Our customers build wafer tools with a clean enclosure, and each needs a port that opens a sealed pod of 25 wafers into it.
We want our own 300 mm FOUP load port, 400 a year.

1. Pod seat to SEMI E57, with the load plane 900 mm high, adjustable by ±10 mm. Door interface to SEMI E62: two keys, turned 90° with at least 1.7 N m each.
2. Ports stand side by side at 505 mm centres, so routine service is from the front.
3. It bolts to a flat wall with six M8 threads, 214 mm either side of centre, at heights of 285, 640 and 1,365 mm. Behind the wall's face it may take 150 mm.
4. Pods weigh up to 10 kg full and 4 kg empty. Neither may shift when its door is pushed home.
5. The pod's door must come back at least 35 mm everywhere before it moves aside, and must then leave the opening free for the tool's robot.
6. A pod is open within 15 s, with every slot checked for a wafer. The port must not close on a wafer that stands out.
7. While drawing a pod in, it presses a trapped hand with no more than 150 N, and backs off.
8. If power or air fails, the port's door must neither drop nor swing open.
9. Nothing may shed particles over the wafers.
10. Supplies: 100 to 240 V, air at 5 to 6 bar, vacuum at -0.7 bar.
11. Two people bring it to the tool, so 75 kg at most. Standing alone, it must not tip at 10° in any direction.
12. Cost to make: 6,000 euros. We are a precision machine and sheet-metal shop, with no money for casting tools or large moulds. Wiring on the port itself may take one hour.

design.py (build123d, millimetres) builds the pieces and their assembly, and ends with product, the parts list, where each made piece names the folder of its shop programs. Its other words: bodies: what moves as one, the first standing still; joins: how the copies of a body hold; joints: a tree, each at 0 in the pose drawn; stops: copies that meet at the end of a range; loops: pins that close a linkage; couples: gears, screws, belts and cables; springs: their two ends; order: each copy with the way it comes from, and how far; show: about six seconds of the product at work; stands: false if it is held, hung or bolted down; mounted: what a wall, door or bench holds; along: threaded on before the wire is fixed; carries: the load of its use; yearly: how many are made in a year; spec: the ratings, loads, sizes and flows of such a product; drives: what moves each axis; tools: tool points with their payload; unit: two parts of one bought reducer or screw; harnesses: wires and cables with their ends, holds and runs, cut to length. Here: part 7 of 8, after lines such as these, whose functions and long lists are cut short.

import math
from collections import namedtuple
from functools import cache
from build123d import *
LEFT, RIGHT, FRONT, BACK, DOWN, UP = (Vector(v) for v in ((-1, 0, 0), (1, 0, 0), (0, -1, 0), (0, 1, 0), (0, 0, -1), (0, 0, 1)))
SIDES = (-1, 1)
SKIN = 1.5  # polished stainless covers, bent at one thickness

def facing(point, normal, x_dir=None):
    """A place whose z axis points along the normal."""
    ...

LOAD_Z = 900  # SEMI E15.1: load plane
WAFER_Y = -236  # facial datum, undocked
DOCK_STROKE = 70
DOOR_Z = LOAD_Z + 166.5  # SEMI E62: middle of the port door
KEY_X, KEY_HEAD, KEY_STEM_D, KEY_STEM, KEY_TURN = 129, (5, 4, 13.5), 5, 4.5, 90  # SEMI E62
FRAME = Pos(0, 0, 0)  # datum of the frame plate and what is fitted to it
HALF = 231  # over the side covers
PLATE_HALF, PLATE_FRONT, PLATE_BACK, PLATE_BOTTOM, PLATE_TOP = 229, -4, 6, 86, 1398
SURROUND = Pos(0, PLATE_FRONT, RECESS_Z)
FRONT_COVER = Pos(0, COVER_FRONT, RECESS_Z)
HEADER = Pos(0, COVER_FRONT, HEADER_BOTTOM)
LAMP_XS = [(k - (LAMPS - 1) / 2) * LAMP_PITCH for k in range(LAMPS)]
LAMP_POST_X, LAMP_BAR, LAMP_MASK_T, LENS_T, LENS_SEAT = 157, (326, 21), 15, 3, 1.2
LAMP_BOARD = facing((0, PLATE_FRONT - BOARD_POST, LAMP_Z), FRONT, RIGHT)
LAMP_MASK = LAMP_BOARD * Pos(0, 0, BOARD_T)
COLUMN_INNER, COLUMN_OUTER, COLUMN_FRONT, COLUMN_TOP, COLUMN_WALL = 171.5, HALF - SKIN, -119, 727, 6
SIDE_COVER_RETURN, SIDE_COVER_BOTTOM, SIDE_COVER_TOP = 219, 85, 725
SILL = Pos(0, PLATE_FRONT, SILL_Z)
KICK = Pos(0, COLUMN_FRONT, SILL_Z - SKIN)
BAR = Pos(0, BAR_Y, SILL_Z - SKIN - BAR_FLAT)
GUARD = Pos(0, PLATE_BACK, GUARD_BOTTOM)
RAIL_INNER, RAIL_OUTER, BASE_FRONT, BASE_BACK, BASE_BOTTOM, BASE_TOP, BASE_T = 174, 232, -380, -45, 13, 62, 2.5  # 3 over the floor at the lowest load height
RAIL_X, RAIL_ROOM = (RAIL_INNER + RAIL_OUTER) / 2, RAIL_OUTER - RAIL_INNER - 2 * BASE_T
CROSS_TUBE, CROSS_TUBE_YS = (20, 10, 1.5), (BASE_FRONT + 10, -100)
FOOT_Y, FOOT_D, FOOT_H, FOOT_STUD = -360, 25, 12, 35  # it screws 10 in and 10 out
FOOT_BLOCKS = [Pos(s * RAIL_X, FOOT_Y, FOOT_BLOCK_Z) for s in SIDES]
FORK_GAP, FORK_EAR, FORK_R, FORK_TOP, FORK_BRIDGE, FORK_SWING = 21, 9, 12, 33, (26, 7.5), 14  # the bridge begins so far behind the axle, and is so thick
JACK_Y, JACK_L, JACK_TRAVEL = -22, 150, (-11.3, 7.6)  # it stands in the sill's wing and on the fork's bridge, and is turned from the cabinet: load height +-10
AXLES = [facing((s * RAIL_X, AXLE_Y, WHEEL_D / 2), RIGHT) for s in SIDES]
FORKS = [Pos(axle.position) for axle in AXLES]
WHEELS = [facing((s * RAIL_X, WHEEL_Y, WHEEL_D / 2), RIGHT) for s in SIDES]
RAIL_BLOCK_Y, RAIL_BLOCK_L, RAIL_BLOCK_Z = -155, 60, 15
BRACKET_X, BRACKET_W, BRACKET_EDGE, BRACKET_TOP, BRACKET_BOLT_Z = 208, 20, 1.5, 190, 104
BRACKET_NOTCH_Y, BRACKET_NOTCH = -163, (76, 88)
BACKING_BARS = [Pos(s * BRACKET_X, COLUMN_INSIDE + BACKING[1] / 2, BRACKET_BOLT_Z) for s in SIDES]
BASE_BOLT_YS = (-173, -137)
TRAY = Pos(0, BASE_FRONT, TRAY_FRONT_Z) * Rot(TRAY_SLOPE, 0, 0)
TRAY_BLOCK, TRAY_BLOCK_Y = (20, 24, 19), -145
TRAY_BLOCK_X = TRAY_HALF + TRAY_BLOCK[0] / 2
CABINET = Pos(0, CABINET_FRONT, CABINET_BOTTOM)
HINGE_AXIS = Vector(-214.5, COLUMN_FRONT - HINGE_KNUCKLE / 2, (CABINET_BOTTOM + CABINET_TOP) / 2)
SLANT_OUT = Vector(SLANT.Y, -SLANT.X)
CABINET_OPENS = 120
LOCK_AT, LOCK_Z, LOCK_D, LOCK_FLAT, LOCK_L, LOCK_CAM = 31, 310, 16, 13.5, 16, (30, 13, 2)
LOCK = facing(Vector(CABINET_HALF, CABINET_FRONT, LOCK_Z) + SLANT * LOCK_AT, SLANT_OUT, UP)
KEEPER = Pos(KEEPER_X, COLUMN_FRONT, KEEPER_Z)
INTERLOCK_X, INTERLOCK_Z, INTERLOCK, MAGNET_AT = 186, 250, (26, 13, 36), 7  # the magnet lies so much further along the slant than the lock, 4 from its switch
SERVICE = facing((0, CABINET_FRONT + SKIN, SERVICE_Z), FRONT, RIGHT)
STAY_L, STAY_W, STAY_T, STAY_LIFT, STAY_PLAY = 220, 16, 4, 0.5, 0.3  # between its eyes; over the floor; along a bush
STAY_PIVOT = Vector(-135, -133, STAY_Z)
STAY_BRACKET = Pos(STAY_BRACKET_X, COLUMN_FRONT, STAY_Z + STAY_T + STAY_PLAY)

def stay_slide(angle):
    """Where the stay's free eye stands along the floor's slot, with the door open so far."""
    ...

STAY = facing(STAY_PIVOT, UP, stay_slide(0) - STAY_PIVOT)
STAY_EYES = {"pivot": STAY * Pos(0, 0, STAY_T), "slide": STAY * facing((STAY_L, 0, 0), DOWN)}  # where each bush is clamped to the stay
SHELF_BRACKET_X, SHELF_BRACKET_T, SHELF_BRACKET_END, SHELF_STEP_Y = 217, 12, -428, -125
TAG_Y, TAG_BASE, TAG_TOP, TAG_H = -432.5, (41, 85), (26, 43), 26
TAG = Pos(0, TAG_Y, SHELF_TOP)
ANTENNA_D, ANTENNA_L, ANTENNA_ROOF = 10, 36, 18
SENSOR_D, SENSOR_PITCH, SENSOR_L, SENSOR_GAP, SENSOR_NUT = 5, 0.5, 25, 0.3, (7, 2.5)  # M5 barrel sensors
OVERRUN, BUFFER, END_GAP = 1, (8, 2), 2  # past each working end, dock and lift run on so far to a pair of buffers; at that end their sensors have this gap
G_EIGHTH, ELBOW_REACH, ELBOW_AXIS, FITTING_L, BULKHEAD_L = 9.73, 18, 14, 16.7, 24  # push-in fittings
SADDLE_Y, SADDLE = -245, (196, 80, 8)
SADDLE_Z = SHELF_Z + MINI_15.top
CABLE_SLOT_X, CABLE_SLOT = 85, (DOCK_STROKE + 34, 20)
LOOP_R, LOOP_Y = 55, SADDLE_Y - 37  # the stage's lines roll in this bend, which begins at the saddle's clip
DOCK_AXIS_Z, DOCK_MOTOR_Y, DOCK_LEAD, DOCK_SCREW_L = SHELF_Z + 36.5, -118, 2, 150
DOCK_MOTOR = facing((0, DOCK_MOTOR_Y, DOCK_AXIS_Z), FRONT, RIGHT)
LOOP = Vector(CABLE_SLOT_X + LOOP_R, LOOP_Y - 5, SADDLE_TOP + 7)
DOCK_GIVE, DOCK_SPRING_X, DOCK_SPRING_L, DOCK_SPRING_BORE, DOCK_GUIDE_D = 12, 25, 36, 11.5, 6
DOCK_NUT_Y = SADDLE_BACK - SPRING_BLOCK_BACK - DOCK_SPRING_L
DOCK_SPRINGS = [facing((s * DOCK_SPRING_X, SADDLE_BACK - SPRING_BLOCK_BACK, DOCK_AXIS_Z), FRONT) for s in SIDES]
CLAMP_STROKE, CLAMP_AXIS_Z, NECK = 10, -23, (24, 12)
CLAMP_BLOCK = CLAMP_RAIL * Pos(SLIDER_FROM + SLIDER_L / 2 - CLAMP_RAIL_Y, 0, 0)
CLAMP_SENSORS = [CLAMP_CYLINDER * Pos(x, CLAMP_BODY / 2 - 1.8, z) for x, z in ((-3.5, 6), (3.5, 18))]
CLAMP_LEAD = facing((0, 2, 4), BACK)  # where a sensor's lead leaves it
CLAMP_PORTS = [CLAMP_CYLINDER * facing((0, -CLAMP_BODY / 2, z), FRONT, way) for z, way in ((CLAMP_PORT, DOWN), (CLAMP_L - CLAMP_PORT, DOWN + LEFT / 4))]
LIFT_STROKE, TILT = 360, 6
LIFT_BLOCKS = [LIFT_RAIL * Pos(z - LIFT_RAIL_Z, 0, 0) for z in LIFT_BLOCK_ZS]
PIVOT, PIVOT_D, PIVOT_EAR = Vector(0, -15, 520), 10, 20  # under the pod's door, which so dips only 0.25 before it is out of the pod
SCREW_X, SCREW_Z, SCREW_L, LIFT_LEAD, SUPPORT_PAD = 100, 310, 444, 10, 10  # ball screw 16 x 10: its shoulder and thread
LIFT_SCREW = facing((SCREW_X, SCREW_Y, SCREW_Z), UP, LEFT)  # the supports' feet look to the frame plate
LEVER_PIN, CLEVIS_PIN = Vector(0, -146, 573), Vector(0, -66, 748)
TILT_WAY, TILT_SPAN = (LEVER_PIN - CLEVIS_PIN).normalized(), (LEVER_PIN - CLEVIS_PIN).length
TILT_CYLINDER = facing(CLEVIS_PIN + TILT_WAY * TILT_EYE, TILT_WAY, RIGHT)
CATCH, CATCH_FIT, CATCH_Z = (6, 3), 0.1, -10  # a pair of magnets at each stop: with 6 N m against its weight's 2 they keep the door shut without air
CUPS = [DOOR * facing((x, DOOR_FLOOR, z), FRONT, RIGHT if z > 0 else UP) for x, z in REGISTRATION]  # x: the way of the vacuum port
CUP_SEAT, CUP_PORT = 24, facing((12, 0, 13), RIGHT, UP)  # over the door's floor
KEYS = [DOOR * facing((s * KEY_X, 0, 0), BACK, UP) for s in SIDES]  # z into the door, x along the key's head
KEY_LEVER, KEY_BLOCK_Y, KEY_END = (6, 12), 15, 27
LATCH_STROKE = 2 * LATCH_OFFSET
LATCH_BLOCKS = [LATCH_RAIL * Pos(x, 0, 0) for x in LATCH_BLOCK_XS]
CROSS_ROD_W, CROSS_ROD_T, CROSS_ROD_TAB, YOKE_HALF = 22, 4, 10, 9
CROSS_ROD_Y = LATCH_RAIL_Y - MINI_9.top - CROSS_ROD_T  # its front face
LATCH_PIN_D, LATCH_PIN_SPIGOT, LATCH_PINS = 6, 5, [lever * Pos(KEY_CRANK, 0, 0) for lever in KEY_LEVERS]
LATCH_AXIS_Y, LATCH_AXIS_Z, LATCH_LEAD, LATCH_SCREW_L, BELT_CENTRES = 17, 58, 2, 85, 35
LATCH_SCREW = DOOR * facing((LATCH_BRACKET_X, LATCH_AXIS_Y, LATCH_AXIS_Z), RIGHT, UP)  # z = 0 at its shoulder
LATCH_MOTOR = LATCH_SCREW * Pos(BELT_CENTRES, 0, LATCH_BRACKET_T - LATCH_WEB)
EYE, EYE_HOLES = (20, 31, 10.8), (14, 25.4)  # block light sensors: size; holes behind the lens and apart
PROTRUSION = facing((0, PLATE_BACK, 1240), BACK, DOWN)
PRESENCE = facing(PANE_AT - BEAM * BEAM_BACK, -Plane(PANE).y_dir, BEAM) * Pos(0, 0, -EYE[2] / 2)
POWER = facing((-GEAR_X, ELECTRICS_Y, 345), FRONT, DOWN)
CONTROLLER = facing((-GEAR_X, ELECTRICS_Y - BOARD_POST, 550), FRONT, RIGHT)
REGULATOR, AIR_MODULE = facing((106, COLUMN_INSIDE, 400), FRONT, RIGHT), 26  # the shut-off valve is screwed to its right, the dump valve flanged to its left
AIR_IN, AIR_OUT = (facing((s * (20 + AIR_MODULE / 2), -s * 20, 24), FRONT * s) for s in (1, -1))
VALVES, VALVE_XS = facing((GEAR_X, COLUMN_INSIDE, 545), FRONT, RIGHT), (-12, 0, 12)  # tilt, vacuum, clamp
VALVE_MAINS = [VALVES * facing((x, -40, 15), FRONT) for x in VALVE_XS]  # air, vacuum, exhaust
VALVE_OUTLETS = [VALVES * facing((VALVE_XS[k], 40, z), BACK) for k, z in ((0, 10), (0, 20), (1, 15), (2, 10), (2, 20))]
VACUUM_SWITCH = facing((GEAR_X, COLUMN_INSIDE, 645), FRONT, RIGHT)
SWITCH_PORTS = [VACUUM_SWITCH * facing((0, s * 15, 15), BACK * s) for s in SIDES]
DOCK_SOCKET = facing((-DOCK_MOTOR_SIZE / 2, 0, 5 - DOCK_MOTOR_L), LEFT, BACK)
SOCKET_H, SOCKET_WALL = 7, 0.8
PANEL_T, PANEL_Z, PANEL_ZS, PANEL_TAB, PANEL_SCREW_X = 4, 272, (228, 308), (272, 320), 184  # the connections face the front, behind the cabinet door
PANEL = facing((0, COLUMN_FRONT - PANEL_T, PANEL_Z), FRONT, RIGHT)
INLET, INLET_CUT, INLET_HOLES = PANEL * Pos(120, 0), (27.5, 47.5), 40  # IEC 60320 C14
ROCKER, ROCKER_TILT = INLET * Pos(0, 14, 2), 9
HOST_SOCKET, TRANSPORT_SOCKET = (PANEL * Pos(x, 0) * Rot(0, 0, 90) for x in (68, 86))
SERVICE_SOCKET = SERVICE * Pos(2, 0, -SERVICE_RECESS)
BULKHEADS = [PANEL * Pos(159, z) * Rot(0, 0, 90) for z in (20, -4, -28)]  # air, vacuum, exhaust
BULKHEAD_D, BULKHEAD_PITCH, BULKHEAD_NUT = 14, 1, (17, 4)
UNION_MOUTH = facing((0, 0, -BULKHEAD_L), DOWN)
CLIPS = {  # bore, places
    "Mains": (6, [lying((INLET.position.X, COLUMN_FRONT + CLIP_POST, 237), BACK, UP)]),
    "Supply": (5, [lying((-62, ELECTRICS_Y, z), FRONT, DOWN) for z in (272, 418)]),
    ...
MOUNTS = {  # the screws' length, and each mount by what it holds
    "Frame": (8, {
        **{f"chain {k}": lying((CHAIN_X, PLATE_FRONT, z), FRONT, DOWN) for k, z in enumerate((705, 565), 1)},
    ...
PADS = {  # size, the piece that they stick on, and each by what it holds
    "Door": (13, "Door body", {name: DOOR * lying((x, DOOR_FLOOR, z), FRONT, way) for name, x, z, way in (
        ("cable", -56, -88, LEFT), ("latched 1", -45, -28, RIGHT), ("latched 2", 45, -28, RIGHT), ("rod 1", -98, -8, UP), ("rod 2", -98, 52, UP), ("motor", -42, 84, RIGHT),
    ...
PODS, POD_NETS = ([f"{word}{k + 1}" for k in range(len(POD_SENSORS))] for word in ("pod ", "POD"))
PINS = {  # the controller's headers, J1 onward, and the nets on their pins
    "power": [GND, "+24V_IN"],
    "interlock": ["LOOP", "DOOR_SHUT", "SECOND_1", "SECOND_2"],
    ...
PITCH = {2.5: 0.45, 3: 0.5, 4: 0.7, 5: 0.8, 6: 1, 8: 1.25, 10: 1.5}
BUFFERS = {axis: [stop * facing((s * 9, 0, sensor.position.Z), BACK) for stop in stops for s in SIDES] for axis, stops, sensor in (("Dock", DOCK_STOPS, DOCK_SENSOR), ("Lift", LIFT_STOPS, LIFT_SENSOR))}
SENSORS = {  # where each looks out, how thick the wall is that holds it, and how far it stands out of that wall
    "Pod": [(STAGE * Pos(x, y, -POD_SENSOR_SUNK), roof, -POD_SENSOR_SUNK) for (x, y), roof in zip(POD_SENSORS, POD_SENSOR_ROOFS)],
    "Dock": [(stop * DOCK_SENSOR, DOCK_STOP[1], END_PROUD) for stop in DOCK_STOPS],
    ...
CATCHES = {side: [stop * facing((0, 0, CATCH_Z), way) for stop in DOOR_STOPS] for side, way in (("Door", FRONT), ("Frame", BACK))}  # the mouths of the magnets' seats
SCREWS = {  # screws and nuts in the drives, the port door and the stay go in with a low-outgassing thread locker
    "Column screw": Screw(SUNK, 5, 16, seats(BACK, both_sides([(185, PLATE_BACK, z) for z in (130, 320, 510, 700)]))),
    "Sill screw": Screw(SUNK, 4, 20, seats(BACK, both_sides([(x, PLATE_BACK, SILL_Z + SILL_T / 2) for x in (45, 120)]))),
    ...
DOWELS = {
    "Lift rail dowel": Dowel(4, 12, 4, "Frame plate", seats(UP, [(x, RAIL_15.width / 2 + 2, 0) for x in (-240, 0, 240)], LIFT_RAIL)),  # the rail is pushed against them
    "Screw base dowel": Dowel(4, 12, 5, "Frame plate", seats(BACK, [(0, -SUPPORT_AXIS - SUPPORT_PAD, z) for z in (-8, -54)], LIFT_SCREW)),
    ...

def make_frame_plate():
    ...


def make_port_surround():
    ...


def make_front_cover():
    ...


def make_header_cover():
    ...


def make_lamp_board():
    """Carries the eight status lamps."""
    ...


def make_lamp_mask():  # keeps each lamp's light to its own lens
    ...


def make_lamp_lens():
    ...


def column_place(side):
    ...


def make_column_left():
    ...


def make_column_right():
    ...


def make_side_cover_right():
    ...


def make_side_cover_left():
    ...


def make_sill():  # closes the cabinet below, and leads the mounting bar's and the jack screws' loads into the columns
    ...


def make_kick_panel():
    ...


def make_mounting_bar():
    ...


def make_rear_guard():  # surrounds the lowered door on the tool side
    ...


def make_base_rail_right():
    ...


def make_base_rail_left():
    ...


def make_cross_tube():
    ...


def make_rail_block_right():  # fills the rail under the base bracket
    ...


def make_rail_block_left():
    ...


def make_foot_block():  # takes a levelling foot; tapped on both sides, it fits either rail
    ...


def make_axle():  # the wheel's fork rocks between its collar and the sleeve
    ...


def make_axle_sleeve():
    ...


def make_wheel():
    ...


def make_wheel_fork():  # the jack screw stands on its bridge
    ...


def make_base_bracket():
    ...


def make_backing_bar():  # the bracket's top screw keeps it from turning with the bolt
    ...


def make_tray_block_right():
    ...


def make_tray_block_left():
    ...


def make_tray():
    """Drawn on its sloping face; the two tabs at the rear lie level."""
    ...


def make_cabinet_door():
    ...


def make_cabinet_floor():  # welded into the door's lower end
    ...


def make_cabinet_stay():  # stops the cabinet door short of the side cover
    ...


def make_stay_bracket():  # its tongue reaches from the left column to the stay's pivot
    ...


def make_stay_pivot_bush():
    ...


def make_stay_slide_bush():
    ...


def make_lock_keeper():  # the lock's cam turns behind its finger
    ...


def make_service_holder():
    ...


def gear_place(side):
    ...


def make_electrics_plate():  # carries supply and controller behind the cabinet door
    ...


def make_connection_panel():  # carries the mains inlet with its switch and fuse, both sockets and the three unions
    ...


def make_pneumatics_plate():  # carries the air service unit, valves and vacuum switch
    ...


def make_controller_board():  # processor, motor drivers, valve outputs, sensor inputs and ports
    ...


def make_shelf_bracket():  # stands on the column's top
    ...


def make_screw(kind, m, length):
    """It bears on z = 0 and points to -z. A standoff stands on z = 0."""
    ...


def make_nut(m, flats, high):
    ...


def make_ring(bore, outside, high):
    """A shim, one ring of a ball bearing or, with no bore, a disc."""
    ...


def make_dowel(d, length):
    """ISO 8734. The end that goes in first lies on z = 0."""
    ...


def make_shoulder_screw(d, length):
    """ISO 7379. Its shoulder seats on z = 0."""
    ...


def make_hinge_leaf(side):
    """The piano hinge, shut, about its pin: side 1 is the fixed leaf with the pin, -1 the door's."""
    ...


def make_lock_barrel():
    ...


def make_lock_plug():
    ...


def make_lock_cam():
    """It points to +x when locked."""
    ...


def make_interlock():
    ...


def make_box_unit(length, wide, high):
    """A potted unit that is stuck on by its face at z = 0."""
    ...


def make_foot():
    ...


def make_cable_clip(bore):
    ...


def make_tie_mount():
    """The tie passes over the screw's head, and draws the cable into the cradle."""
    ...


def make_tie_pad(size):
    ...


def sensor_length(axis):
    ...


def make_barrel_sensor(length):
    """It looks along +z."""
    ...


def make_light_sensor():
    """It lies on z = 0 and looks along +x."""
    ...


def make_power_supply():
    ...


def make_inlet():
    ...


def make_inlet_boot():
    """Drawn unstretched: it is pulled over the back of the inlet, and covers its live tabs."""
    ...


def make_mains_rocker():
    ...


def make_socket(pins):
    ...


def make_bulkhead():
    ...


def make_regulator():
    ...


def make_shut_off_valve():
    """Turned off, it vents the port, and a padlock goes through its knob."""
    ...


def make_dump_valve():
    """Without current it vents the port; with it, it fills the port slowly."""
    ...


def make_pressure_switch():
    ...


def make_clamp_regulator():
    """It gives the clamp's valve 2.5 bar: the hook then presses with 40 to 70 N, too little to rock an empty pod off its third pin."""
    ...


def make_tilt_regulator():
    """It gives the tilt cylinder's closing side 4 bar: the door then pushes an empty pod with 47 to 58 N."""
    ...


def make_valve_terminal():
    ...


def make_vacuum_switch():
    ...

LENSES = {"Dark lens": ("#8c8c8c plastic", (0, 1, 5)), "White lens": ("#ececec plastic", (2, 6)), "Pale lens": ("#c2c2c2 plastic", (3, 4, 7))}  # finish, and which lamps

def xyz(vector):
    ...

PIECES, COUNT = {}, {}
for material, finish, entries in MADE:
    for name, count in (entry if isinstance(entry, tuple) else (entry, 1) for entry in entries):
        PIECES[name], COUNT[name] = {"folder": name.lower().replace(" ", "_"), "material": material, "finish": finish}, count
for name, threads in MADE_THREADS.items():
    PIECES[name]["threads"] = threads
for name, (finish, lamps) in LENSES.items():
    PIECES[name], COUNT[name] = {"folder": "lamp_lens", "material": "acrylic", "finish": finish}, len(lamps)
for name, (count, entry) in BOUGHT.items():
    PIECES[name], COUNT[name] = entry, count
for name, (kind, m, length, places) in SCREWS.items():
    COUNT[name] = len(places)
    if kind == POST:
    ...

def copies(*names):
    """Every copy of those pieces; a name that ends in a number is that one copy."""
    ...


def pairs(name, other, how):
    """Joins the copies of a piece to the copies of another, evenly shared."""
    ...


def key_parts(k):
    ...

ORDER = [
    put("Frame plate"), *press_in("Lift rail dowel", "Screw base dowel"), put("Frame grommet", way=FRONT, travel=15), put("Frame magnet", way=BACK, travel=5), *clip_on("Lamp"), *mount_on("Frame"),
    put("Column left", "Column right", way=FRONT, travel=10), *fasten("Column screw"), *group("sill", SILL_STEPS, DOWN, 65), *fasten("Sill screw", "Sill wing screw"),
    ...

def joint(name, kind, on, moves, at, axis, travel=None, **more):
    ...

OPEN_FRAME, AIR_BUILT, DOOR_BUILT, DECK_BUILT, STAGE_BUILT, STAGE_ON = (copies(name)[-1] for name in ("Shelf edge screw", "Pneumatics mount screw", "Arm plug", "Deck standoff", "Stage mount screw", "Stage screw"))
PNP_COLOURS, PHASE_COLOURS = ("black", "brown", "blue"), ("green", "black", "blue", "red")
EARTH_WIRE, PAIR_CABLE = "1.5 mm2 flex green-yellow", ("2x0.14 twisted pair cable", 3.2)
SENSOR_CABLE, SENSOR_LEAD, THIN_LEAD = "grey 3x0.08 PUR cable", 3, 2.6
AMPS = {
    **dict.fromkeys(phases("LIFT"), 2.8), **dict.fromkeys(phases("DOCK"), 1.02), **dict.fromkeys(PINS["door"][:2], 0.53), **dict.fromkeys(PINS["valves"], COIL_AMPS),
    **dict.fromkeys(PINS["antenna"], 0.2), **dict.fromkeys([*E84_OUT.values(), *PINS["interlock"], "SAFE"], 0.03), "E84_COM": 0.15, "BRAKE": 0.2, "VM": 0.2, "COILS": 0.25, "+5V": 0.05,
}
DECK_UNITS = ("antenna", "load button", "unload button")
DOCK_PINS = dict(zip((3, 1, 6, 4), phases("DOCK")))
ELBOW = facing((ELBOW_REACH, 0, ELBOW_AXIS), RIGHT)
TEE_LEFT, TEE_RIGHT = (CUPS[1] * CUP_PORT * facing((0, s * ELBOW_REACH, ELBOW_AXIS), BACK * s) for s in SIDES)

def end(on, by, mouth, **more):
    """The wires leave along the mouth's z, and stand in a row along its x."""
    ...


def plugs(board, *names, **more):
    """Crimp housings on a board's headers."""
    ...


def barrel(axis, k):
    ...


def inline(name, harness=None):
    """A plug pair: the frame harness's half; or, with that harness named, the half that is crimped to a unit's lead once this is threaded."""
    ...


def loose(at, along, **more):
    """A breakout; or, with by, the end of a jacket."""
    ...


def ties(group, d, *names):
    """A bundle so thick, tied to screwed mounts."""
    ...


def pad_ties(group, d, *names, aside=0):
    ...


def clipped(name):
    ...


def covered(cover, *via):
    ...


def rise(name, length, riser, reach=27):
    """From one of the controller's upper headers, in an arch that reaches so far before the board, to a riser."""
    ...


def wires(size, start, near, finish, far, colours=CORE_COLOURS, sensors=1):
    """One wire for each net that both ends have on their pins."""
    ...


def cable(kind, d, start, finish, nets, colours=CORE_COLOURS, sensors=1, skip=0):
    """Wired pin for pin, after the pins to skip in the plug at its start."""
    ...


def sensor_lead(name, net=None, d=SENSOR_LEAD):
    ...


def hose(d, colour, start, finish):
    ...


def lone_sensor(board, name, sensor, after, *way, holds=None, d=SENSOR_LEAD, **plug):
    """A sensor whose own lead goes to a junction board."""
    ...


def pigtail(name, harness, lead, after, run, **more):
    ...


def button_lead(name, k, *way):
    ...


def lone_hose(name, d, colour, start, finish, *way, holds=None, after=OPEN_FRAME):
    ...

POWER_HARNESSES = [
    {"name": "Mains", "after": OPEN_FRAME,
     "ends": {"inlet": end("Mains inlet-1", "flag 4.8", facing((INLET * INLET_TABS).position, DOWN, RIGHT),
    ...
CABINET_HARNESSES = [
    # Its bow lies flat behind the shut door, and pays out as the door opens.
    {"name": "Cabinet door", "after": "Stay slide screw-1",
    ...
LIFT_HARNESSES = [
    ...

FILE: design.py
    lone_hose("Cups", 4, "white", ("Vacuum tee-1", TEE_RIGHT), ("Vacuum fitting-1", CUPS[0] * CUP_PORT * Pos(0, 0, FITTING_L)),
              65, (106, 22, 1008), "Door hose 1", 85, "Door hose 2", 84, (90, 25, 1168), "Door hose 3", 98, (0, 22, 1178), holds=pad_ties("Door", 4, "hose 1", "hose 2", "hose 3"), after=DOOR_BUILT),
]
STAGE_HARNESSES = [
    # Between the loop's and the saddle's clip it rolls in a level bend, clear of the shelf plate; then it rises through the slot in the shelf's top.
    {"name": "Stage", "after": OPEN_FRAME,
     "ends": {**plugs("Controller", "stage"), "jacket": loose((-114, -146, 664), (0, 1, 1), by="strip"), **plugs("Stage", "cable", "obstruction", after=STAGE_ON), "obstruction sensor": barrel("Obstruction", 1),
              "clamp valve": end("Valve terminal-1", "fitting", VALVE_OUTLETS[3]), "clamp port": end("Clamp flow control-1", "fitting", CLAMP_PORTS[0] * ELBOW, after=STAGE_ON),
              "free valve": end("Valve terminal-1", "fitting", VALVE_OUTLETS[4]), "free port": end("Clamp flow control-2", "fitting", CLAMP_PORTS[1] * ELBOW, after=STAGE_ON)},
     "holds": {**ties("Electrics", 5.8, "stage"), **ties("Under", 5.8, "stage 1", "stage 2"), **ties("Pneumatics", 8, "clamp"), **ties("Shelf", 10, "stage"), **clipped("Loop"), **clipped("Saddle"),
               **ties("Stage", 10.5, "slot"), **ties("Stage", 8.8, "board")},
     "runs": [["stage", 52, (-111, -158, 642), "jacket", 35, "Electrics stage"],
              ["Electrics stage", 128, (-100, -122, 750), "Under stage 1", 140, "Under stage 2", 137, (150, -94, 770), (182, -100, 790), "Shelf stage"],
              ["clamp valve", 90, "Pneumatics clamp"], ["free valve", 91, "Pneumatics clamp"], ["Pneumatics clamp", 173, (162, -110, 725), (186, -96, 768), (193, -114, 795), "Shelf stage"],
              covered("braid", "Shelf stage", 99, "Loop clip 1", 225, *[xyz(LOOP + way * LOOP_R) for way in (RIGHT, FRONT)], "Saddle clip 1", 101, (CABLE_SLOT_X, -243, 843), "Stage slot"),
              ["obstruction sensor", 76, (81, -256, 832), (84, -253, 846), (85, -262, 864), "Stage slot"],
              ["Stage slot", 89, (57, -308, 877), "clamp port"], ["Stage slot", 118, (57, -304, 885), (30, -280, 888), "free port"],
              ["Stage slot", 123, (58, -316, 868), "Stage board", 43, "stage board"], ["Stage board", 70, (-36, -303, 876), (-56, -293, 887), "obstruction"]],
     "wires": wires("0.14 mm2", "stage", PINS["stage"], "jacket", PINS["stage"], sensors=9),
     "cables": [cable("12x0.14 chain cable", 5.8, "jacket", "stage board", PINS["stage"], sensors=9), sensor_lead("obstruction"),
                hose(4, "blue", "clamp valve", "clamp port"), hose(4, "black", "free valve", "free port")]},
    lone_sensor("Stage", "unclamped", end("Clamp sensor-1", "lead", CLAMP_SENSORS[0] * CLAMP_LEAD), STAGE_BUILT, 67, (-59, -274, 886), (-40, -265, 878), d=THIN_LEAD),
    lone_sensor("Stage", "clamped", end("Clamp sensor-2", "lead", CLAMP_SENSORS[1] * CLAMP_LEAD), STAGE_BUILT, 69, (-59, -263, 886), (-40, -252, 878), d=THIN_LEAD),
    # It is tied into the hood on the bench; its slack lets the six plugs go in before the hood is set down.
    {"name": "Hood", "after": copies("Hood tie mount")[-1],
     "ends": {**plugs("Stage", *PODS), **{f"{name} sensor": barrel("Pod", k) for k, name in enumerate(PODS, 1)}},
     "holds": {**pad_ties("Hood", 5.2, "nose", "right"), **pad_ties("Hood", 6.3, "left"), **pad_ties("Hood", 7.7, "last"), "fan": loose((-86, -212, 882), FRONT, body="stage")},
     "runs": [["pod 5 sensor", 80, (-27, -330, 863), (-37, -326, 873), (-39, -308, 886), "Hood nose"], ["pod 6 sensor", 121, (8, -334, 862), (-18, -338, 861), (-41, -332, 871), (-42, -308, 886), "Hood nose"],
              ["pod 3 sensor", 72, (-36, -191, 863), (-42, -181, 876), "Hood left"], ["pod 1 sensor", 118, (-108, -177, 863), (-72, -195, 865), (-51, -184, 884), "Hood left"],
              ["pod 4 sensor", 95, (38, -191, 863), (46, -165, 876), (40, -143, 886), "Hood right"], ["pod 2 sensor", 113, (107, -167, 863), (75, -148, 876), "Hood right"],
              ["Hood nose", 125, "Hood left", 46, "Hood last"], ["Hood right", 100, "Hood last"], covered("braid", "Hood last", 99, (-102, -152, 878), (-94, -185, 878), "fan"),
              *[["fan", length, name] for name, length in zip(PODS, (58, 54, 52, 52, 54, 58))]],
     "cables": [sensor_lead(name, net, THIN_LEAD) for name, net in zip(PODS, POD_NETS)]},
]
SHELF_HARNESSES = [
    {"name": "Dock motor", "after": OPEN_FRAME,
     "ends": {**plugs("Controller", "dock motor"), "motor": end("Dock motor-1", "JST PH 6", DOCK_MOTOR * DOCK_SOCKET * Pos(0, 0, SOCKET_H))}, "holds": ties("Electrics", 4.7, "dock motor"),
     "runs": [rise("dock motor", 91, "dock motor", 29),
              {"via": ["Electrics dock motor", 184, (-82, -130, 715), (-84, -84, 758), (-82, -83, 821), "motor"], "dressed": True}],  # through the middle of the shelf plate's window
     "cables": [{"kind": "4x0.22 twisted pair cable", "d": 4.7, "from": "dock motor", "to": "motor",
                 "cores": [[net, str(k), str(pin), colour, AMPS[net]] for k, ((pin, net), colour) in enumerate(zip(DOCK_PINS.items(), PHASE_COLOURS), 1)]}]},
    {"name": "End sensors", "after": OPEN_FRAME,
     "ends": {**plugs("Controller", "lift up", "docked"), "lift up sensor": barrel("Lift", 2), "docked sensor": barrel("Dock", 2)},
     "holds": {**ties("Electrics", 6, "end sensors"), **ties("Shelf", 6, "sensors")},
     "runs": [rise("lift up", 78, "end sensors", 22), rise("docked", 93, "end sensors"), ["Electrics end sensors", 148, (-66, -118, 738), (-67, -92, 757), (-66, -68, 780), "Shelf sensors"],
              ["Shelf sensors", 57, (-10, -50, 797), "lift up sensor"], ["Shelf sensors", 116, (15, -62, 800), (39, -80, 804), "docked sensor"]],
     "cables": [sensor_lead("lift up"), sensor_lead("docked")]},
    {"name": "Shelf", "after": OPEN_FRAME,
     "ends": {**plugs("Controller", *DECK_UNITS, "undocked", "presence"), **{f"{name} plug": inline(name) for name in DECK_UNITS}, "undocked sensor": barrel("Dock", 1),
              "presence sensor": end("Presence sensor-1", "lead", PRESENCE * facing((3 - EYE[0], -EYE[1] / 2, EYE[2] / 2), FRONT))},
     "holds": {**ties("Electrics", 8.4, "shelf"), **ties("Under", 8.4, "shelf 1", "shelf 2", "shelf 3"), **ties("Shelf", 7.4, "front"), **ties("Shelf", 6.4, "buttons"), **ties("Shelf", SENSOR_LEAD, "presence")},
     "runs": [rise("antenna", 80, "shelf", 22), rise("load button", 89, "shelf"), rise("unload button", 101, "shelf", 30), rise("undocked", 80, "shelf", 22),
              ["presence", 127, (-117, -165, 617), (-134, -171, 639), (-141, -158, 660), "Electrics shelf"],
              ["Electrics shelf", 105, (-148, -141, 745), "Under shelf 1", 105, "Under shelf 2", 89, (-130, -334, 766), "Under shelf 3", 120, (-50, -361, 775), (-24, -346, 793), "Shelf front"],
              ["Under shelf 3", 86, (-58, -372, 772), "antenna plug"], ["Shelf front", 48, "undocked sensor"],
              ["Shelf front", 107, (50, -362, 793), "Shelf presence", 47, (95, -422, 790), "presence sensor"], ["Shelf front", 105, (58, -352, 793), "Shelf buttons"],
              ["Shelf buttons", 44, "load button plug"], ["Shelf buttons", 48, "unload button plug"]],
     "cables": [*[cable(*PAIR_CABLE, name, f"{name} plug", PINS[name]) for name in DECK_UNITS], sensor_lead("undocked"), sensor_lead("presence")]},
    pigtail("antenna", "Shelf", end("Antenna-1", "lead", TAG * facing((0, 0, ANTENNA_ROOF - ANTENNA_D), DOWN)), DECK_BUILT, ["plug", 130, (32, -400, 796), (26, -428, 814), (0, TAG_Y, 838), "unit"],
            cables=[cable(*PAIR_CABLE, "plug", "unit", PINS["antenna"])]),
    button_lead("load button", 1, 108, (200, -392, 794), (206, -416, 803)),
    button_lead("unload button", 2, 107, (186, -420, 793), (180, -448, 802)),
    # It rises between the frame plate and the front cover, to the left of the port.
    {"name": "Header", "after": OPEN_FRAME,
     "ends": {**plugs("Controller", "lamps", "protrusion"), "lamp board": {"board": "Lamp board-1", "ref": "J1", "after": copies("Lamp screw")[-1]}, "protrusion plug": inline("protrusion")},
     "holds": {**ties("Electrics", 7.5, "header"), **ties("Shelf", 7.5, "header"), **clipped("Lamp"), **ties("Frame", SENSOR_LEAD, "protrusion 1")},
     "runs": [rise("lamps", 95, "header", 29), rise("protrusion", 115, "header", 36),
              ["Electrics header", 173, (-162, -100, 745), (-160, -48, 786), "Shelf header", 81, (-216, -10, 812), "Lamp clip 1", 130, "Lamp clip 2", 130, "Lamp clip 3", 130, "Lamp clip 4"],
              ["Lamp clip 4", 72, (-223, -13, 1264), (-208, -16, 1273), "lamp board"], ["Lamp clip 4", 94, (-222, -9, 1280), (-205, -11, 1299), "Frame protrusion 1", 57, "protrusion plug"]],
     "cables": [cable("10x0.08 cable", 4.5, "lamps", "lamp board", PINS["lamps"], sensors=2), cable(SENSOR_CABLE, SENSOR_LEAD, "protrusion", "protrusion plug", PINS["protrusion"], PNP_COLOURS)]},
    pigtail("protrusion", "Header", end("Protrusion sensor-1", "lead", PROTRUSION * facing((-EYE[0], 0, EYE[2] / 2), LEFT)), OPEN_FRAME,
            ["plug", 56, "Frame protrusion 2", 120, (-13, -19, 1300), (0, -5, 1300), (0, 8, 1300), (0, 21, 1288), "unit"],
            holds=ties("Frame", SENSOR_LEAD, "protrusion 2"), cables=[cable(SENSOR_CABLE, SENSOR_LEAD, "plug", "unit", PINS["protrusion"], PNP_COLOURS)]),
]
SUPPLY_HOSES = [
    lone_hose("Air in", 6, "blue", ("Bulkhead union-1", BULKHEADS[0] * UNION_MOUTH), ("Shut-off valve-1", REGULATOR * AIR_IN), 140, (156, -76, 315), (149, -99, 339), (141, -127, 352)),
    lone_hose("Air to the valves", 6, "blue", ("Dump valve-1", REGULATOR * AIR_OUT), ("Valve terminal-1", VALVE_MAINS[0]), 93, after=AIR_BUILT),
    lone_hose("Vacuum to its switch", 4, "white", ("Valve terminal-1", VALVE_OUTLETS[2]), ("Vacuum switch-1", SWITCH_PORTS[0]), 45, after=AIR_BUILT),
    {"name": "Vacuum in and exhaust", "after": OPEN_FRAME,
     "ends": {**{f"{name} union": end(f"Bulkhead union-{k + 1}", "fitting", BULKHEADS[k] * UNION_MOUTH) for k, name in ((1, "vacuum"), (2, "exhaust"))},
              **{name: end("Valve terminal-1", "fitting", VALVE_MAINS[k]) for k, name in ((1, "vacuum"), (2, "exhaust"))}},
     "holds": ties("Pneumatics", 12, "hoses 1", "hoses 2"),
     "runs": [["vacuum union", 150, (159, -66, 298), (159, -99, 334), "Pneumatics hoses 1"], ["exhaust union", 178, (165, -56, 288), (166, -99, 334), "Pneumatics hoses 1"],
              ["Pneumatics hoses 1", 73, "Pneumatics hoses 2"], ["Pneumatics hoses 2", 86, "vacuum"], ["Pneumatics hoses 2", 77, "exhaust"]],
     "cables": [hose(6, "white", "vacuum union", "vacuum"), hose(6, "black", "exhaust union", "exhaust")]},
]
HARNESSES = POWER_HARNESSES + SUPPLY_HOSES + CABINET_HARNESSES + LIFT_HARNESSES + STAGE_HARNESSES + SHELF_HARNESSES

HANDS, JACK_TURNS = ((1, "left"), (2, "right")), [round(360 * way / PITCH[8]) for way in JACK_TRAVEL]

product = {
    "name": "300 mm FOUP load port",
    "yearly": 400,
    "pieces": PIECES,
    "bodies": {
        "frame": copies("Frame plate"),
        "stage": copies("Dock guide block", "Saddle", "Saddle screw", "Stage riser", "Riser screw", "Dock spring block", "Spring block screw", "Dock guide screw", "Dock spring", "Stage base", "Stage screw",
                        "Stage hood", "Hood screw", "Kinematic pin", "Pin screw", "Lockout pin", "Info pad plug", "Nose plug", "Pod sensor", "Pod sensor nut", "Clamp rail", "Clamp rail screw", "Clamp bracket",
                        "Clamp bracket screw", "Clamp cylinder", "Clamp cylinder screw", "Clamp flow control", "Clamp sensor", "Riser dowel", "Stage dowel",
                        "Obstruction sensor", "Obstruction sensor nut", "Saddle clip", "Saddle clip screw", "Stage board", "Stage board standoff", "Stage board screw", "Stage mount", "Stage mount screw", "Hood tie mount"),
        "dock nut": copies("Dock nut block", "Dock nut", "Dock nut screw"),
        "dock screw": copies("Dock lead screw"),
        "hook": copies("Clamp guide block", "Clamp slider", "Slider screw", "Clamp rod", "Clamp rod screw", "Clamp hook", "Hook screw"),
        "carriage": copies("Lift guide block", "Lift carriage", "Carriage screw", "Pivot shaft", "Pivot shim", "Pivot inner ring", "Cylinder clevis", "Clevis screw", "Shoulder screw",
                           "Lift nut bracket", "Nut bracket screw", "Lift nut", "Lift nut screw", "Chain carrier", "Chain carrier screw", "Tilt board", "Tilt board standoff", "Tilt board screw",
                           "Guide nipple", "Nut nipple", "Nut bracket dowel", "Chain end", "Chain end screw", "Chain nut"),
        "lift screw": copies("Lift ball screw", "Fixed support inner", "Free support bearing", "Coupling", "Coupling screw", "Lift motor shaft"),
        "port door": copies("Cheek left", "Cheek right", "Pivot outer ring", "Cross pin", "Cross pin sleeve", "Cross pin screw", "Rod end ball", "Door arm", "Arm screw", "Door body", "Door screw",
                            "Door face", "Face screw", "Reflector", "Door stop", "Door stop screw", "Mapper", "Mapper screw", "Cup holder", "Holder screw", "Suction cup", "Registration pin",
                            "Vacuum fitting", "Vacuum tee", "Key block", "Key block screw", "Key outer ring", "Latch rail", "Latch rail screw", "Latch stop", "Latch stop screw", "Latch sensor", "Latch sensor nut", "Latch bracket",
                            "Latch bracket screw", "Latch outer ring", "Latch motor", "Latch motor screw", "Latch belt", "Door bush", "Door board", "Door board screw", "Door tie mount", "Mapper grommet", "Arm plug", "Key block dowel",
                            "Left arm dowel", "Right arm dowel", "Door dowel", "Door magnet", "Mapper wedge", "Wedge screw", "Cheek clip", "Cheek clip screw"),
        "tilt cylinder": copies("Tilt cylinder", "Tilt flow control", "Tilt sensor", "Sensor band"),
        "tilt rod": copies("Tilt rod", "Jam nut", "Rod end"),
        "cross rod": copies("Latch guide block", "Cross rod", "Cross rod screw", "Latch block dowel", "Latch nut block", "Latch block screw", "Latch nut", "Latch nut screw"),
        "left key": key_parts(1),
        "right key": key_parts(2),
        "latch screw": copies("Latch ball screw", "Latch inner ring", "Latch spacer", "Latch shim", "Latch lock nut", "Pulley-1", "Pulley set screw-1"),
        "latch rotor": copies("Latch motor shaft", "Pulley-2", "Pulley set screw-2"),
        "cabinet door": copies("Cabinet door", "Cabinet floor", "Hinge door leaf", "Lock barrel", "Lock nut", "Interlock magnet", "Service holder", "Service screw", "Service socket", "Service socket screw",
                               "Bond stud", "Bond nut", "Bond lug", "Cabinet tie mount"),
        "cabinet stay": copies("Cabinet stay", "Stay pivot bush", "Stay pivot screw", "Stay slide bush", "Stay slide screw"),
        "lock cam": copies("Lock plug", "Lock cam", "Lock cam screw"),
        "mains rocker": copies("Mains rocker"),
        **{f"{side} jack": [f"Jack screw-{k}"] for k, side in HANDS},
        **{f"{side} fork": [f"Wheel fork-{k}", f"Wheel screw-{k}"] for k, side in HANDS},
        "left wheel": ["Wheel-1"],
        "right wheel": ["Wheel-2"],
    },

    "joins": [
        *[[tube, f"Base rail {side}-1", "weld"] for tube in copies("Cross tube") for side in ("left", "right")],
        *pairs("Cabinet floor", "Cabinet door", "weld"), *pairs("Hinge door leaf", "Cabinet door", "weld"), *pairs("Bond stud", "Cabinet door", "weld"),  # seam, spot and stud welds
        *pairs("Interlock magnet", "Cabinet door", "glue"),
        *[join for lens in LENSES for join in pairs(lens, "Lamp mask", "glue")], *pairs("Reflector", "Door face", "glue"), *pairs("Antenna", "Tag housing", "glue"), *pairs("Hole plug", "Deck", "snap"), *pairs("Grommet", "Deck", "snap"),
        *pairs("Door bush", "Door body", "snap"), *pairs("Slot bush", "Shelf top", "snap"), *pairs("Frame grommet", "Frame plate", "snap"), *pairs("Gear bush", "Electrics plate", "snap"),
        *pairs("Mapper grommet", "Door body", "snap"), *[join for name, (_, piece, _) in PADS.items() for join in pairs(f"{name} tie mount", piece, "glue")],
        *pairs("Sensor window", "Deck", "glue"), *pairs("Arm plug", "Door arm", "press"),
        *pairs("Inlet boot", "Mains inlet", "press"),  # it is stretched over the inlet's back
        *pairs("Entry bush", "Sill", "snap"), *pairs("Door magnet", "Door stop", "glue"), *pairs("Frame magnet", "Frame plate", "glue"), *pairs("Pivot shaft", "Lift carriage", "press"),
        *[join for axis in BUFFERS for join in pairs(f"{axis} buffer", f"{axis} stop", "glue")],
        *[join for name, dowel in DOWELS.items() for join in pairs(name, dowel.piece, "press")],
        *pairs("Sensor band", "Tilt cylinder", "clamp"), *pairs("Sensor band", "Tilt sensor", "clamp"),
        *pairs("Clamp sensor", "Clamp cylinder", "press"),  # each slides in its groove, and its own set screw locks it there
        *pairs("Coupling", "Lift ball screw", "clamp"), *pairs("Coupling", "Lift motor shaft", "clamp"),
        *pairs("Free support bearing", "Lift ball screw", "press"),
        *pairs("Pivot inner ring", "Pivot shaft", "press"), *pairs("Pivot outer ring-1", "Cheek left", "press"), *pairs("Pivot outer ring-2", "Cheek right", "press"),
        *pairs("Key outer ring", "Key block", "press"), *pairs("Key inner ring", "Latch key", "press"), *pairs("Key pin", "Key lever", "press"), *pairs("Key pin", "Latch key", "press"),
        *pairs("Cross rod pin", "Key lever", "press"), *pairs("Latch outer ring", "Latch bracket", "press"), *pairs("Latch inner ring", "Latch ball screw", "press"),
    ],
    "joints": [
        joint("dock", "slide", "frame", "stage", (0, SADDLE_Y, SADDLE_Z), BACK, [-OVERRUN, DOCK_STROKE + OVERRUN]),
        joint("dock give", "slide", "stage", "dock nut", (0, DOCK_NUT_Y, DOCK_AXIS_Z), BACK, [0, DOCK_GIVE]),
        joint("dock screw", "hinge", "frame", "dock screw", DOCK_MOTOR.position, FRONT),
        joint("clamp", "slide", "stage", "hook", CLAMP_BLOCK.position, BACK, [0, CLAMP_STROKE]),  # the cylinder's whole stroke
        joint("lift", "slide", "frame", "carriage", LIFT_BLOCKS[0].position, DOWN, [-OVERRUN, LIFT_STROKE + OVERRUN], after={"tilt": TILT}),
        joint("lift screw", "hinge", "frame", "lift screw", LIFT_SCREW.position, UP),
        joint("tilt", "hinge", "carriage", "port door", PIVOT, LEFT, [0, TILT]),  # open, the piston lies at its rear end
        joint("cylinder swing", "hinge", "carriage", "tilt cylinder", CLEVIS_PIN, RIGHT),
        joint("cylinder stroke", "slide", "tilt cylinder", "tilt rod", TILT_CYLINDER.position, -TILT_WAY),
        joint("latch", "slide", "port door", "cross rod", LATCH_BLOCKS[0].position, LEFT, [0, LATCH_STROKE]),
        joint("left key", "hinge", "port door", "left key", KEYS[0].position, FRONT, [0, KEY_TURN]),
        joint("right key", "hinge", "port door", "right key", KEYS[1].position, FRONT, [0, KEY_TURN]),
        joint("latch screw", "hinge", "port door", "latch screw", LATCH_SCREW.position, RIGHT),
        joint("latch rotor", "hinge", "port door", "latch rotor", LATCH_MOTOR.position, RIGHT),
        joint("cabinet door", "hinge", "frame", "cabinet door", HINGE_AXIS, DOWN, [0, CABINET_OPENS], after={"cabinet lock": 90}, holds_by="hand"),
        joint("cabinet stay", "hinge", "frame", "cabinet stay", STAY_PIVOT, DOWN),
        joint("cabinet lock", "hinge", "cabinet door", "lock cam", LOCK.position, SLANT_OUT, [0, 90], holds_by=["Lock barrel-1", "Lock plug-1"]),
        joint("mains switch", "hinge", "frame", "mains rocker", ROCKER.position, Plane(ROCKER).y_dir, [0, 2 * ROCKER_TILT], holds_by=["Mains inlet-1", "Mains rocker-1"]),
        *[joint(f"{side} jack", "screw", "frame", f"{side} jack", SCREWS["Jack screw"].seats[k - 1].position, DOWN, JACK_TURNS, pitch=PITCH[8], after={f"{side} fork": -FORK_SWING}) for k, side in HANDS],
        *[joint(f"{side} fork", "hinge", "frame", f"{side} fork", AXLES[k - 1].position, RIGHT, [-FORK_SWING, FORK_SWING], holds_by="load", after={f"{side} jack": JACK_TURNS[0]})
          for k, side in HANDS],  # the port's weight holds each fork against its jack screw
        *[joint(f"{side} wheel", "hinge", f"{side} fork", f"{side} wheel", WHEELS[k - 1].position, RIGHT) for k, side in HANDS],
    ],
    "stops": [
        {"joint": "dock", "at": -OVERRUN, "between": ["Saddle-1", "Dock buffer-1"]}, {"joint": "dock", "at": DOCK_STROKE + OVERRUN, "between": ["Saddle-1", "Dock buffer-3"]},
        {"joint": "dock give", "at": 0, "between": ["Dock nut block-1", "Dock guide screw-1"]}, {"joint": "dock give", "at": DOCK_GIVE, "between": ["Dock nut block-1", "Dock spring block-1"]},
        {"joint": "lift", "at": -OVERRUN, "between": ["Lift carriage-1", "Lift buffer-3"]}, {"joint": "lift", "at": LIFT_STROKE + OVERRUN, "between": ["Lift carriage-1", "Lift buffer-1"]},
        {"joint": "latch", "at": 0, "between": ["Cross rod-1", "Latch stop-2"]}, {"joint": "latch", "at": LATCH_STROKE, "between": ["Cross rod-1", "Latch stop-1"]},
        {"joint": "tilt", "at": 0, "between": ["Door stop-1", "Frame plate-1"]},
        *[{"joint": f"{side} fork", "at": s * FORK_SWING, "between": [f"Wheel fork-{k}", other]} for k, side in HANDS for s, other in ((-1, f"Base rail {side}-1"), (1, f"Jack screw-{k}"))],
        {"joint": "cabinet door", "at": CABINET_OPENS, "between": ["Cabinet floor-1", "Stay slide bush-1"]},
    ],
    "loops": [
        {"between": ["tilt rod", "port door"], "at": xyz(LEVER_PIN), "axis": xyz(RIGHT)},
        {"between": ["cabinet door", "cabinet stay"], "type": "slot", "at": xyz(stay_slide(0) + DOWN * (STAY_LIFT + SKIN / 2)), "axis": xyz(UP), "along": xyz(RIGHT)},
        *[{"between": ["cross rod", key], "type": "slot", "at": xyz((pin * Pos(0, 0, CROSS_ROD_Y + CROSS_ROD_T / 2 - KEY_LEVER[0])).position), "axis": xyz(FRONT), "along": xyz(UP)} for key, pin in zip(("left key", "right key"), LATCH_PINS)],
    ],
    "springs": [{"copy": f"Dock spring-{k}", "from": ["stage", xyz(seat.position)], "to": ["dock nut", xyz(seat.position + FRONT * DOCK_SPRING_L)]} for k, seat in enumerate(DOCK_SPRINGS, 1)],
    "couples": [
        {"follows": "dock screw", "drive": "dock", "ratio": 360 / DOCK_LEAD, "between": ["Dock lead screw-1", "Dock nut-1"], "unit": True},
        {"follows": "lift screw", "drive": "lift", "ratio": 360 / LIFT_LEAD, "between": ["Lift ball screw-1", "Lift nut-1"], "unit": True},
        {"follows": "latch screw", "drive": "latch", "ratio": 360 / LATCH_LEAD, "between": ["Latch ball screw-1", "Latch nut-1"], "unit": True},
        {"follows": "latch rotor", "drive": "latch screw", "between": ["Pulley-2", "Pulley-1"], "belt": "Latch belt-1"},
    ],
    "drives": [
        {"joint": "clamp", "by": ["Clamp cylinder-1", "Clamp rod-1"], "rated": 38, "peak": 50, "speed": 50, "brake": False},  # at the clamp regulator's 2.5 bar, in and out
        {"joint": "dock", "by": ["Dock motor-1", "Dock lead screw-1"], "rated": 120, "peak": 120, "speed": 20, "brake": False},  # at the nut, with the board's limit of 60% of the motor's current; the springs pass on less
        {"joint": "latch", "by": ["Latch motor-1", "Latch motor shaft-1"], "rated": 175, "peak": 175, "speed": 40, "brake": False},  # at the board's limit of 0.53 A: 2.1 N m on each key, 4.2 on one that jams at an end
        {"joint": "tilt", "by": ["Tilt cylinder-1", "Tilt rod-1"], "rated": 27, "peak": 34, "speed": 8, "brake": False},  # shutting at the tilt regulator's 4 bar, opening at 6
        {"joint": "lift", "by": ["Lift motor-1", "Lift motor shaft-1"], "rated": 250, "peak": 600, "speed": 150, "brake": True},
    ],
    "tools": [
        {"on": "Stage hood-1", "at": [0, WAFER_Y, LOAD_Z], "payload_kg": 10},  # a full pod
        {"on": "Door face-1", "at": [0, 0, DOOR_Z], "payload_kg": 1},  # the pod's door
    ],
    "carries": [{"on": copies("Kinematic pin"), "newtons": 100}],
    "stands": False,  # it is bolted to the tool, and brought there on its wheels or by its hoist points; without its two loose struts it bears a tilt of 7.5 degrees backward
    "mounted": ["Frame plate-1"],
    # Mains, 100 to 240 V: inlet with fuse and two-pole switch on the connection panel, along the sill to the 24 V 4.5 A supply, to the controller. From the controller's headers:
    #   lower edge: lift motor 2.8 A with brake 0.2 A and encoder; both contacts of the cabinet interlock, which with the tool's emergency-off loop on the host socket
    #     cut the drives' 24 V in two channels, and with it the dump valve's; lower lift sensor; host, transport and service sockets;
    #   upper edge: dock motor, held to 60% of its 1.7 A; both dock sensors; upper lift sensor; five valve coils and the dump valve's, 1 W each; pressure and vacuum switches; antenna; two buttons; lamp board;
    #     presence and protrusion sensors; and one chain cable each to the junction boards on the stage, the carriage and the port door.
    #   Dock and lift count their steps, and creep over the last 3 mm to their sensors.
    # Earth: inlet to the stud in the sill, and from there to the supply, the frame plate and the cabinet door's stud; columns, plates and covers by screws in threads that are masked for anodising.
    # Air, 6 bar: bulkhead, shut-off valve, filter-regulator, dump valve, valve terminal, flow controls of the tilt and clamp cylinders. The valves' exhaust is piped out through a bulkhead of its own.
    # Vacuum: bulkhead, 3/2 valve, vacuum switch, drag chain, door arm, both cup holders.
    "harnesses": HARNESSES,
    "order": ORDER,
    "show": [
        {"light": True, "seconds": 0.2}, {"move": {"clamp": CLAMP_STROKE}, "seconds": 0.3}, {"move": {"dock": DOCK_STROKE}, "seconds": 0.8}, {"move": {"latch": LATCH_STROKE}, "seconds": 0.6},
        {"move": {"tilt": TILT}, "seconds": 0.6}, {"move": {"lift": LIFT_STROKE}, "seconds": 1.4}, {"move": {"lift": 0}, "seconds": 1.2},
        {"move": {"tilt": 0}, "seconds": 0.4}, {"move": {"latch": 0}, "seconds": 0.4}, {"move": {"dock": 0, "clamp": 0}, "seconds": 0.6},
    ],
    "spec": {
        "size": [468, 608, 1401],
        "grams": 67000,
        "mates": [["Stage hood-1", "load port", [0, WAFER_Y, LOAD_Z], [0, 0, 1]], ["Door face-1", "port door", [0, 0, DOOR_Z], [0, -1, 0]]],
        "wafer": 300, "volts": 230, "watts": 80, "bar": 6, "range_c": [18, 28],
        "flows": [{"of": "air", "bar": -0.7, "in": xyz((cup * CUP_PORT * Pos(0, 0, 1)).position), "out": xyz((cup * Pos(5.5, 0, CUP_SEAT + 5.2)).position), "bore": 2} for cup in CUPS],
        "work": [{"drive": "latch", "by": "motor", "out": "right key", "travel": KEY_TURN, "newtons": 1700, "rated": 175}],
    },
}

if __name__ == "__main__":
    def placed(piece, places):
        return [place * piece for place in places]

    def screws(name):
        return placed(make_screw(*SCREWS[name][:3]), SCREWS[name].seats)

    def dowels(name):
        d, length, proud, _, places = DOWELS[name]
        return placed(make_dowel(d, length), [place * Pos(0, 0, proud - length) for place in places])

    def sensor_nuts(axis):
        return placed(make_nut(SENSOR_D, *SENSOR_NUT), [place * Pos(0, 0, -proud - wall - SENSOR_NUT[1]) for place, wall, proud in SENSORS[axis]])

    def sensors(axis):
        return placed(make_barrel_sensor(sensor_length(axis)), [place for place, _, _ in SENSORS[axis]])

    def magnets(side):
        return placed(make_ring(0, *CATCH), [mouth * Pos(0, 0, -CATCH[1] - CATCH_FIT) for mouth in CATCHES[side]])

    def clips(name):
        return placed(make_cable_clip(CLIPS[name][0]), CLIPS[name][1])

    def mounts(name):
        return placed(make_tie_mount(), MOUNTS[name][1].values())

    def pads(name):
        return placed(make_tie_pad(PADS[name][0]), PADS[name][2].values())

    assembly = Compound(children=[
        FRAME * make_frame_plate(),  # Frame plate-1
        SURROUND * make_port_surround(),  # Port surround-1
        FRONT_COVER * make_front_cover(),  # Front cover-1
        HEADER * make_header_cover(),  # Header cover-1
        LAMP_BOARD * make_lamp_board(),  # Lamp board-1
        LAMP_MASK * make_lamp_mask(),  # Lamp mask-1
        *placed(make_lamp_lens(), [LAMP_MASK * Pos(LAMP_XS[k], 0, LAMP_MASK_T - LENS_SEAT) for k in LENSES["Dark lens"][1]]),  # Dark lens
        *placed(make_lamp_lens(), [LAMP_MASK * Pos(LAMP_XS[k], 0, LAMP_MASK_T - LENS_SEAT) for k in LENSES["White lens"][1]]),  # White lens
        *placed(make_lamp_lens(), [LAMP_MASK * Pos(LAMP_XS[k], 0, LAMP_MASK_T - LENS_SEAT) for k in LENSES["Pale lens"][1]]),  # Pale lens
        column_place(-1) * make_column_left(),  # Column left-1
        column_place(1) * make_column_right(),  # Column right-1
        Pos(-HALF, PLATE_BACK, SIDE_COVER_BOTTOM) * make_side_cover_left(),  # Side cover left-1
        Pos(HALF, PLATE_BACK, SIDE_COVER_BOTTOM) * make_side_cover_right(),  # Side cover right-1
        SILL * make_sill(),  # Sill-1
        KICK * make_kick_panel(),  # Kick panel-1
        BAR * make_mounting_bar(),  # Mounting bar-1
        GUARD * make_rear_guard(),  # Rear guard-1
        PROTRUSION * make_light_sensor(),  # Protrusion sensor-1
        Pos(-RAIL_X, BASE_FRONT, BASE_TOP) * make_base_rail_left(),  # Base rail left-1
        Pos(-RAIL_X, RAIL_BLOCK_Y, RAIL_BLOCK_Z) * make_rail_block_left(),  # Rail block left-1
        Pos(-TRAY_BLOCK_X, TRAY_BLOCK_Y, BASE_TOP) * make_tray_block_left(),  # Tray block left-1
        Pos(RAIL_X, BASE_FRONT, BASE_TOP) * make_base_rail_right(),  # Base rail right-1
        Pos(RAIL_X, RAIL_BLOCK_Y, RAIL_BLOCK_Z) * make_rail_block_right(),  # Rail block right-1
        Pos(TRAY_BLOCK_X, TRAY_BLOCK_Y, BASE_TOP) * make_tray_block_right(),  # Tray block right-1
        *placed(make_cross_tube(), [Pos(0, y, BASE_BOTTOM + CROSS_TUBE[1] / 2) for y in CROSS_TUBE_YS]),  # Cross tube
        *placed(make_foot_block(), FOOT_BLOCKS),  # Foot block
        *placed(make_foot(), [Pos(s * RAIL_X, FOOT_Y, FOOT_H) for s in SIDES]),  # Levelling foot
        *placed(make_axle(), AXLES),  # Axle
        *placed(make_axle_sleeve(), AXLES),  # Axle sleeve
        *placed(make_wheel_fork(), FORKS),  # Wheel fork
        *placed(make_shoulder_screw(8, FORK_GAP + FORK_EAR), [wheel * Pos(0, 0, -FORK_GAP / 2) for wheel in WHEELS]),  # Wheel screw
        *placed(make_wheel(), WHEELS),  # Wheel
        *placed(make_base_bracket(), [Pos(s * BRACKET_X, COLUMN_FRONT, BASE_TOP) for s in SIDES]),  # Base bracket
        *placed(make_nut(6, 10, 5.2), [Pos(s * BRACKET_X, BASE_BOLT_YS[0], BRACKET_NOTCH[0]) for s in SIDES]),  # Toe nut
        *placed(make_backing_bar(), BACKING_BARS),  # Backing bar
        TRAY * make_tray(),  # Tray-1
        CABINET * make_cabinet_door(),  # Cabinet door-1
        CABINET * Pos(0, SKIN, 0) * make_cabinet_floor(),  # Cabinet floor-1
        STAY_BRACKET * make_stay_bracket(),  # Stay bracket-1
        STAY * make_cabinet_stay(),  # Cabinet stay-1
        STAY_EYES["pivot"] * make_stay_pivot_bush(),  # Stay pivot bush-1
        STAY_EYES["slide"] * make_stay_slide_bush(),  # Stay slide bush-1
        Pos(HINGE_AXIS) * make_hinge_leaf(1),  # Hinge fixed leaf-1
        Pos(HINGE_AXIS) * make_hinge_leaf(-1),  # Hinge door leaf-1
        LOCK * make_lock_barrel(),  # Lock barrel-1
        LOCK * make_lock_plug(),  # Lock plug-1
        LOCK * make_lock_cam(),  # Lock cam-1
        LOCK * Pos(0, 0, -SKIN - 2.5) * make_nut(LOCK_D, 19, 2.5),  # Lock nut-1
        KEEPER * make_lock_keeper(),  # Lock keeper-1
        Pos(INTERLOCK_X, COLUMN_FRONT, INTERLOCK_Z) * make_interlock(),  # Interlock switch-1
        LOCK * facing((INTERLOCK_Z - LOCK_Z, -MAGNET_AT, -SKIN), DOWN, RIGHT) * make_box_unit(25, 13, 7),  # Interlock magnet-1
        SERVICE * make_service_holder(),  # Service holder-1
        SERVICE_SOCKET * make_socket(15),  # Service socket-1
        gear_place(-1) * make_electrics_plate(),  # Electrics plate-1
        POWER * make_power_supply(),  # Power supply-1
        CONTROLLER * make_controller_board(),  # Controller board-1
        gear_place(1) * make_pneumatics_plate(),  # Pneumatics plate-1
        REGULATOR * make_regulator(),  # Filter regulator-1
        REGULATOR * make_shut_off_valve(),  # Shut-off valve-1
        REGULATOR * make_dump_valve(),  # Dump valve-1
        REGULATOR * make_pressure_switch(),  # Pressure switch-1
        VALVES * make_valve_terminal(),  # Valve terminal-1
        VALVES * make_clamp_regulator(),  # Clamp regulator-1
        VALVES * make_tilt_regulator(),  # Tilt regulator-1
        VACUUM_SWITCH * make_vacuum_switch(),  # Vacuum switch-1
        PANEL * make_connection_panel(),  # Connection panel-1
        INLET * make_inlet(),  # Mains inlet-1
        ROCKER * Rot(0, -ROCKER_TILT, 0) * make_mains_rocker(),  # Mains rocker-1
        INLET * make_inlet_boot(),  # Inlet boot-1
        HOST_SOCKET * make_socket(9),  # Host socket-1
        TRANSPORT_SOCKET * make_socket(25),  # Transport socket-1
        *placed(make_bulkhead(), BULKHEADS),  # Bulkhead union
        *placed(make_nut(BULKHEAD_D, *BULKHEAD_NUT), [union * Pos(0, 0, -PANEL_T - BULKHEAD_NUT[1]) for union in BULKHEADS]),  # Bulkhead nut
        *placed(make_shelf_bracket(), [Pos(s * SHELF_BRACKET_X, PLATE_FRONT, COLUMN_TOP) for s in SIDES]),  # Shelf bracket
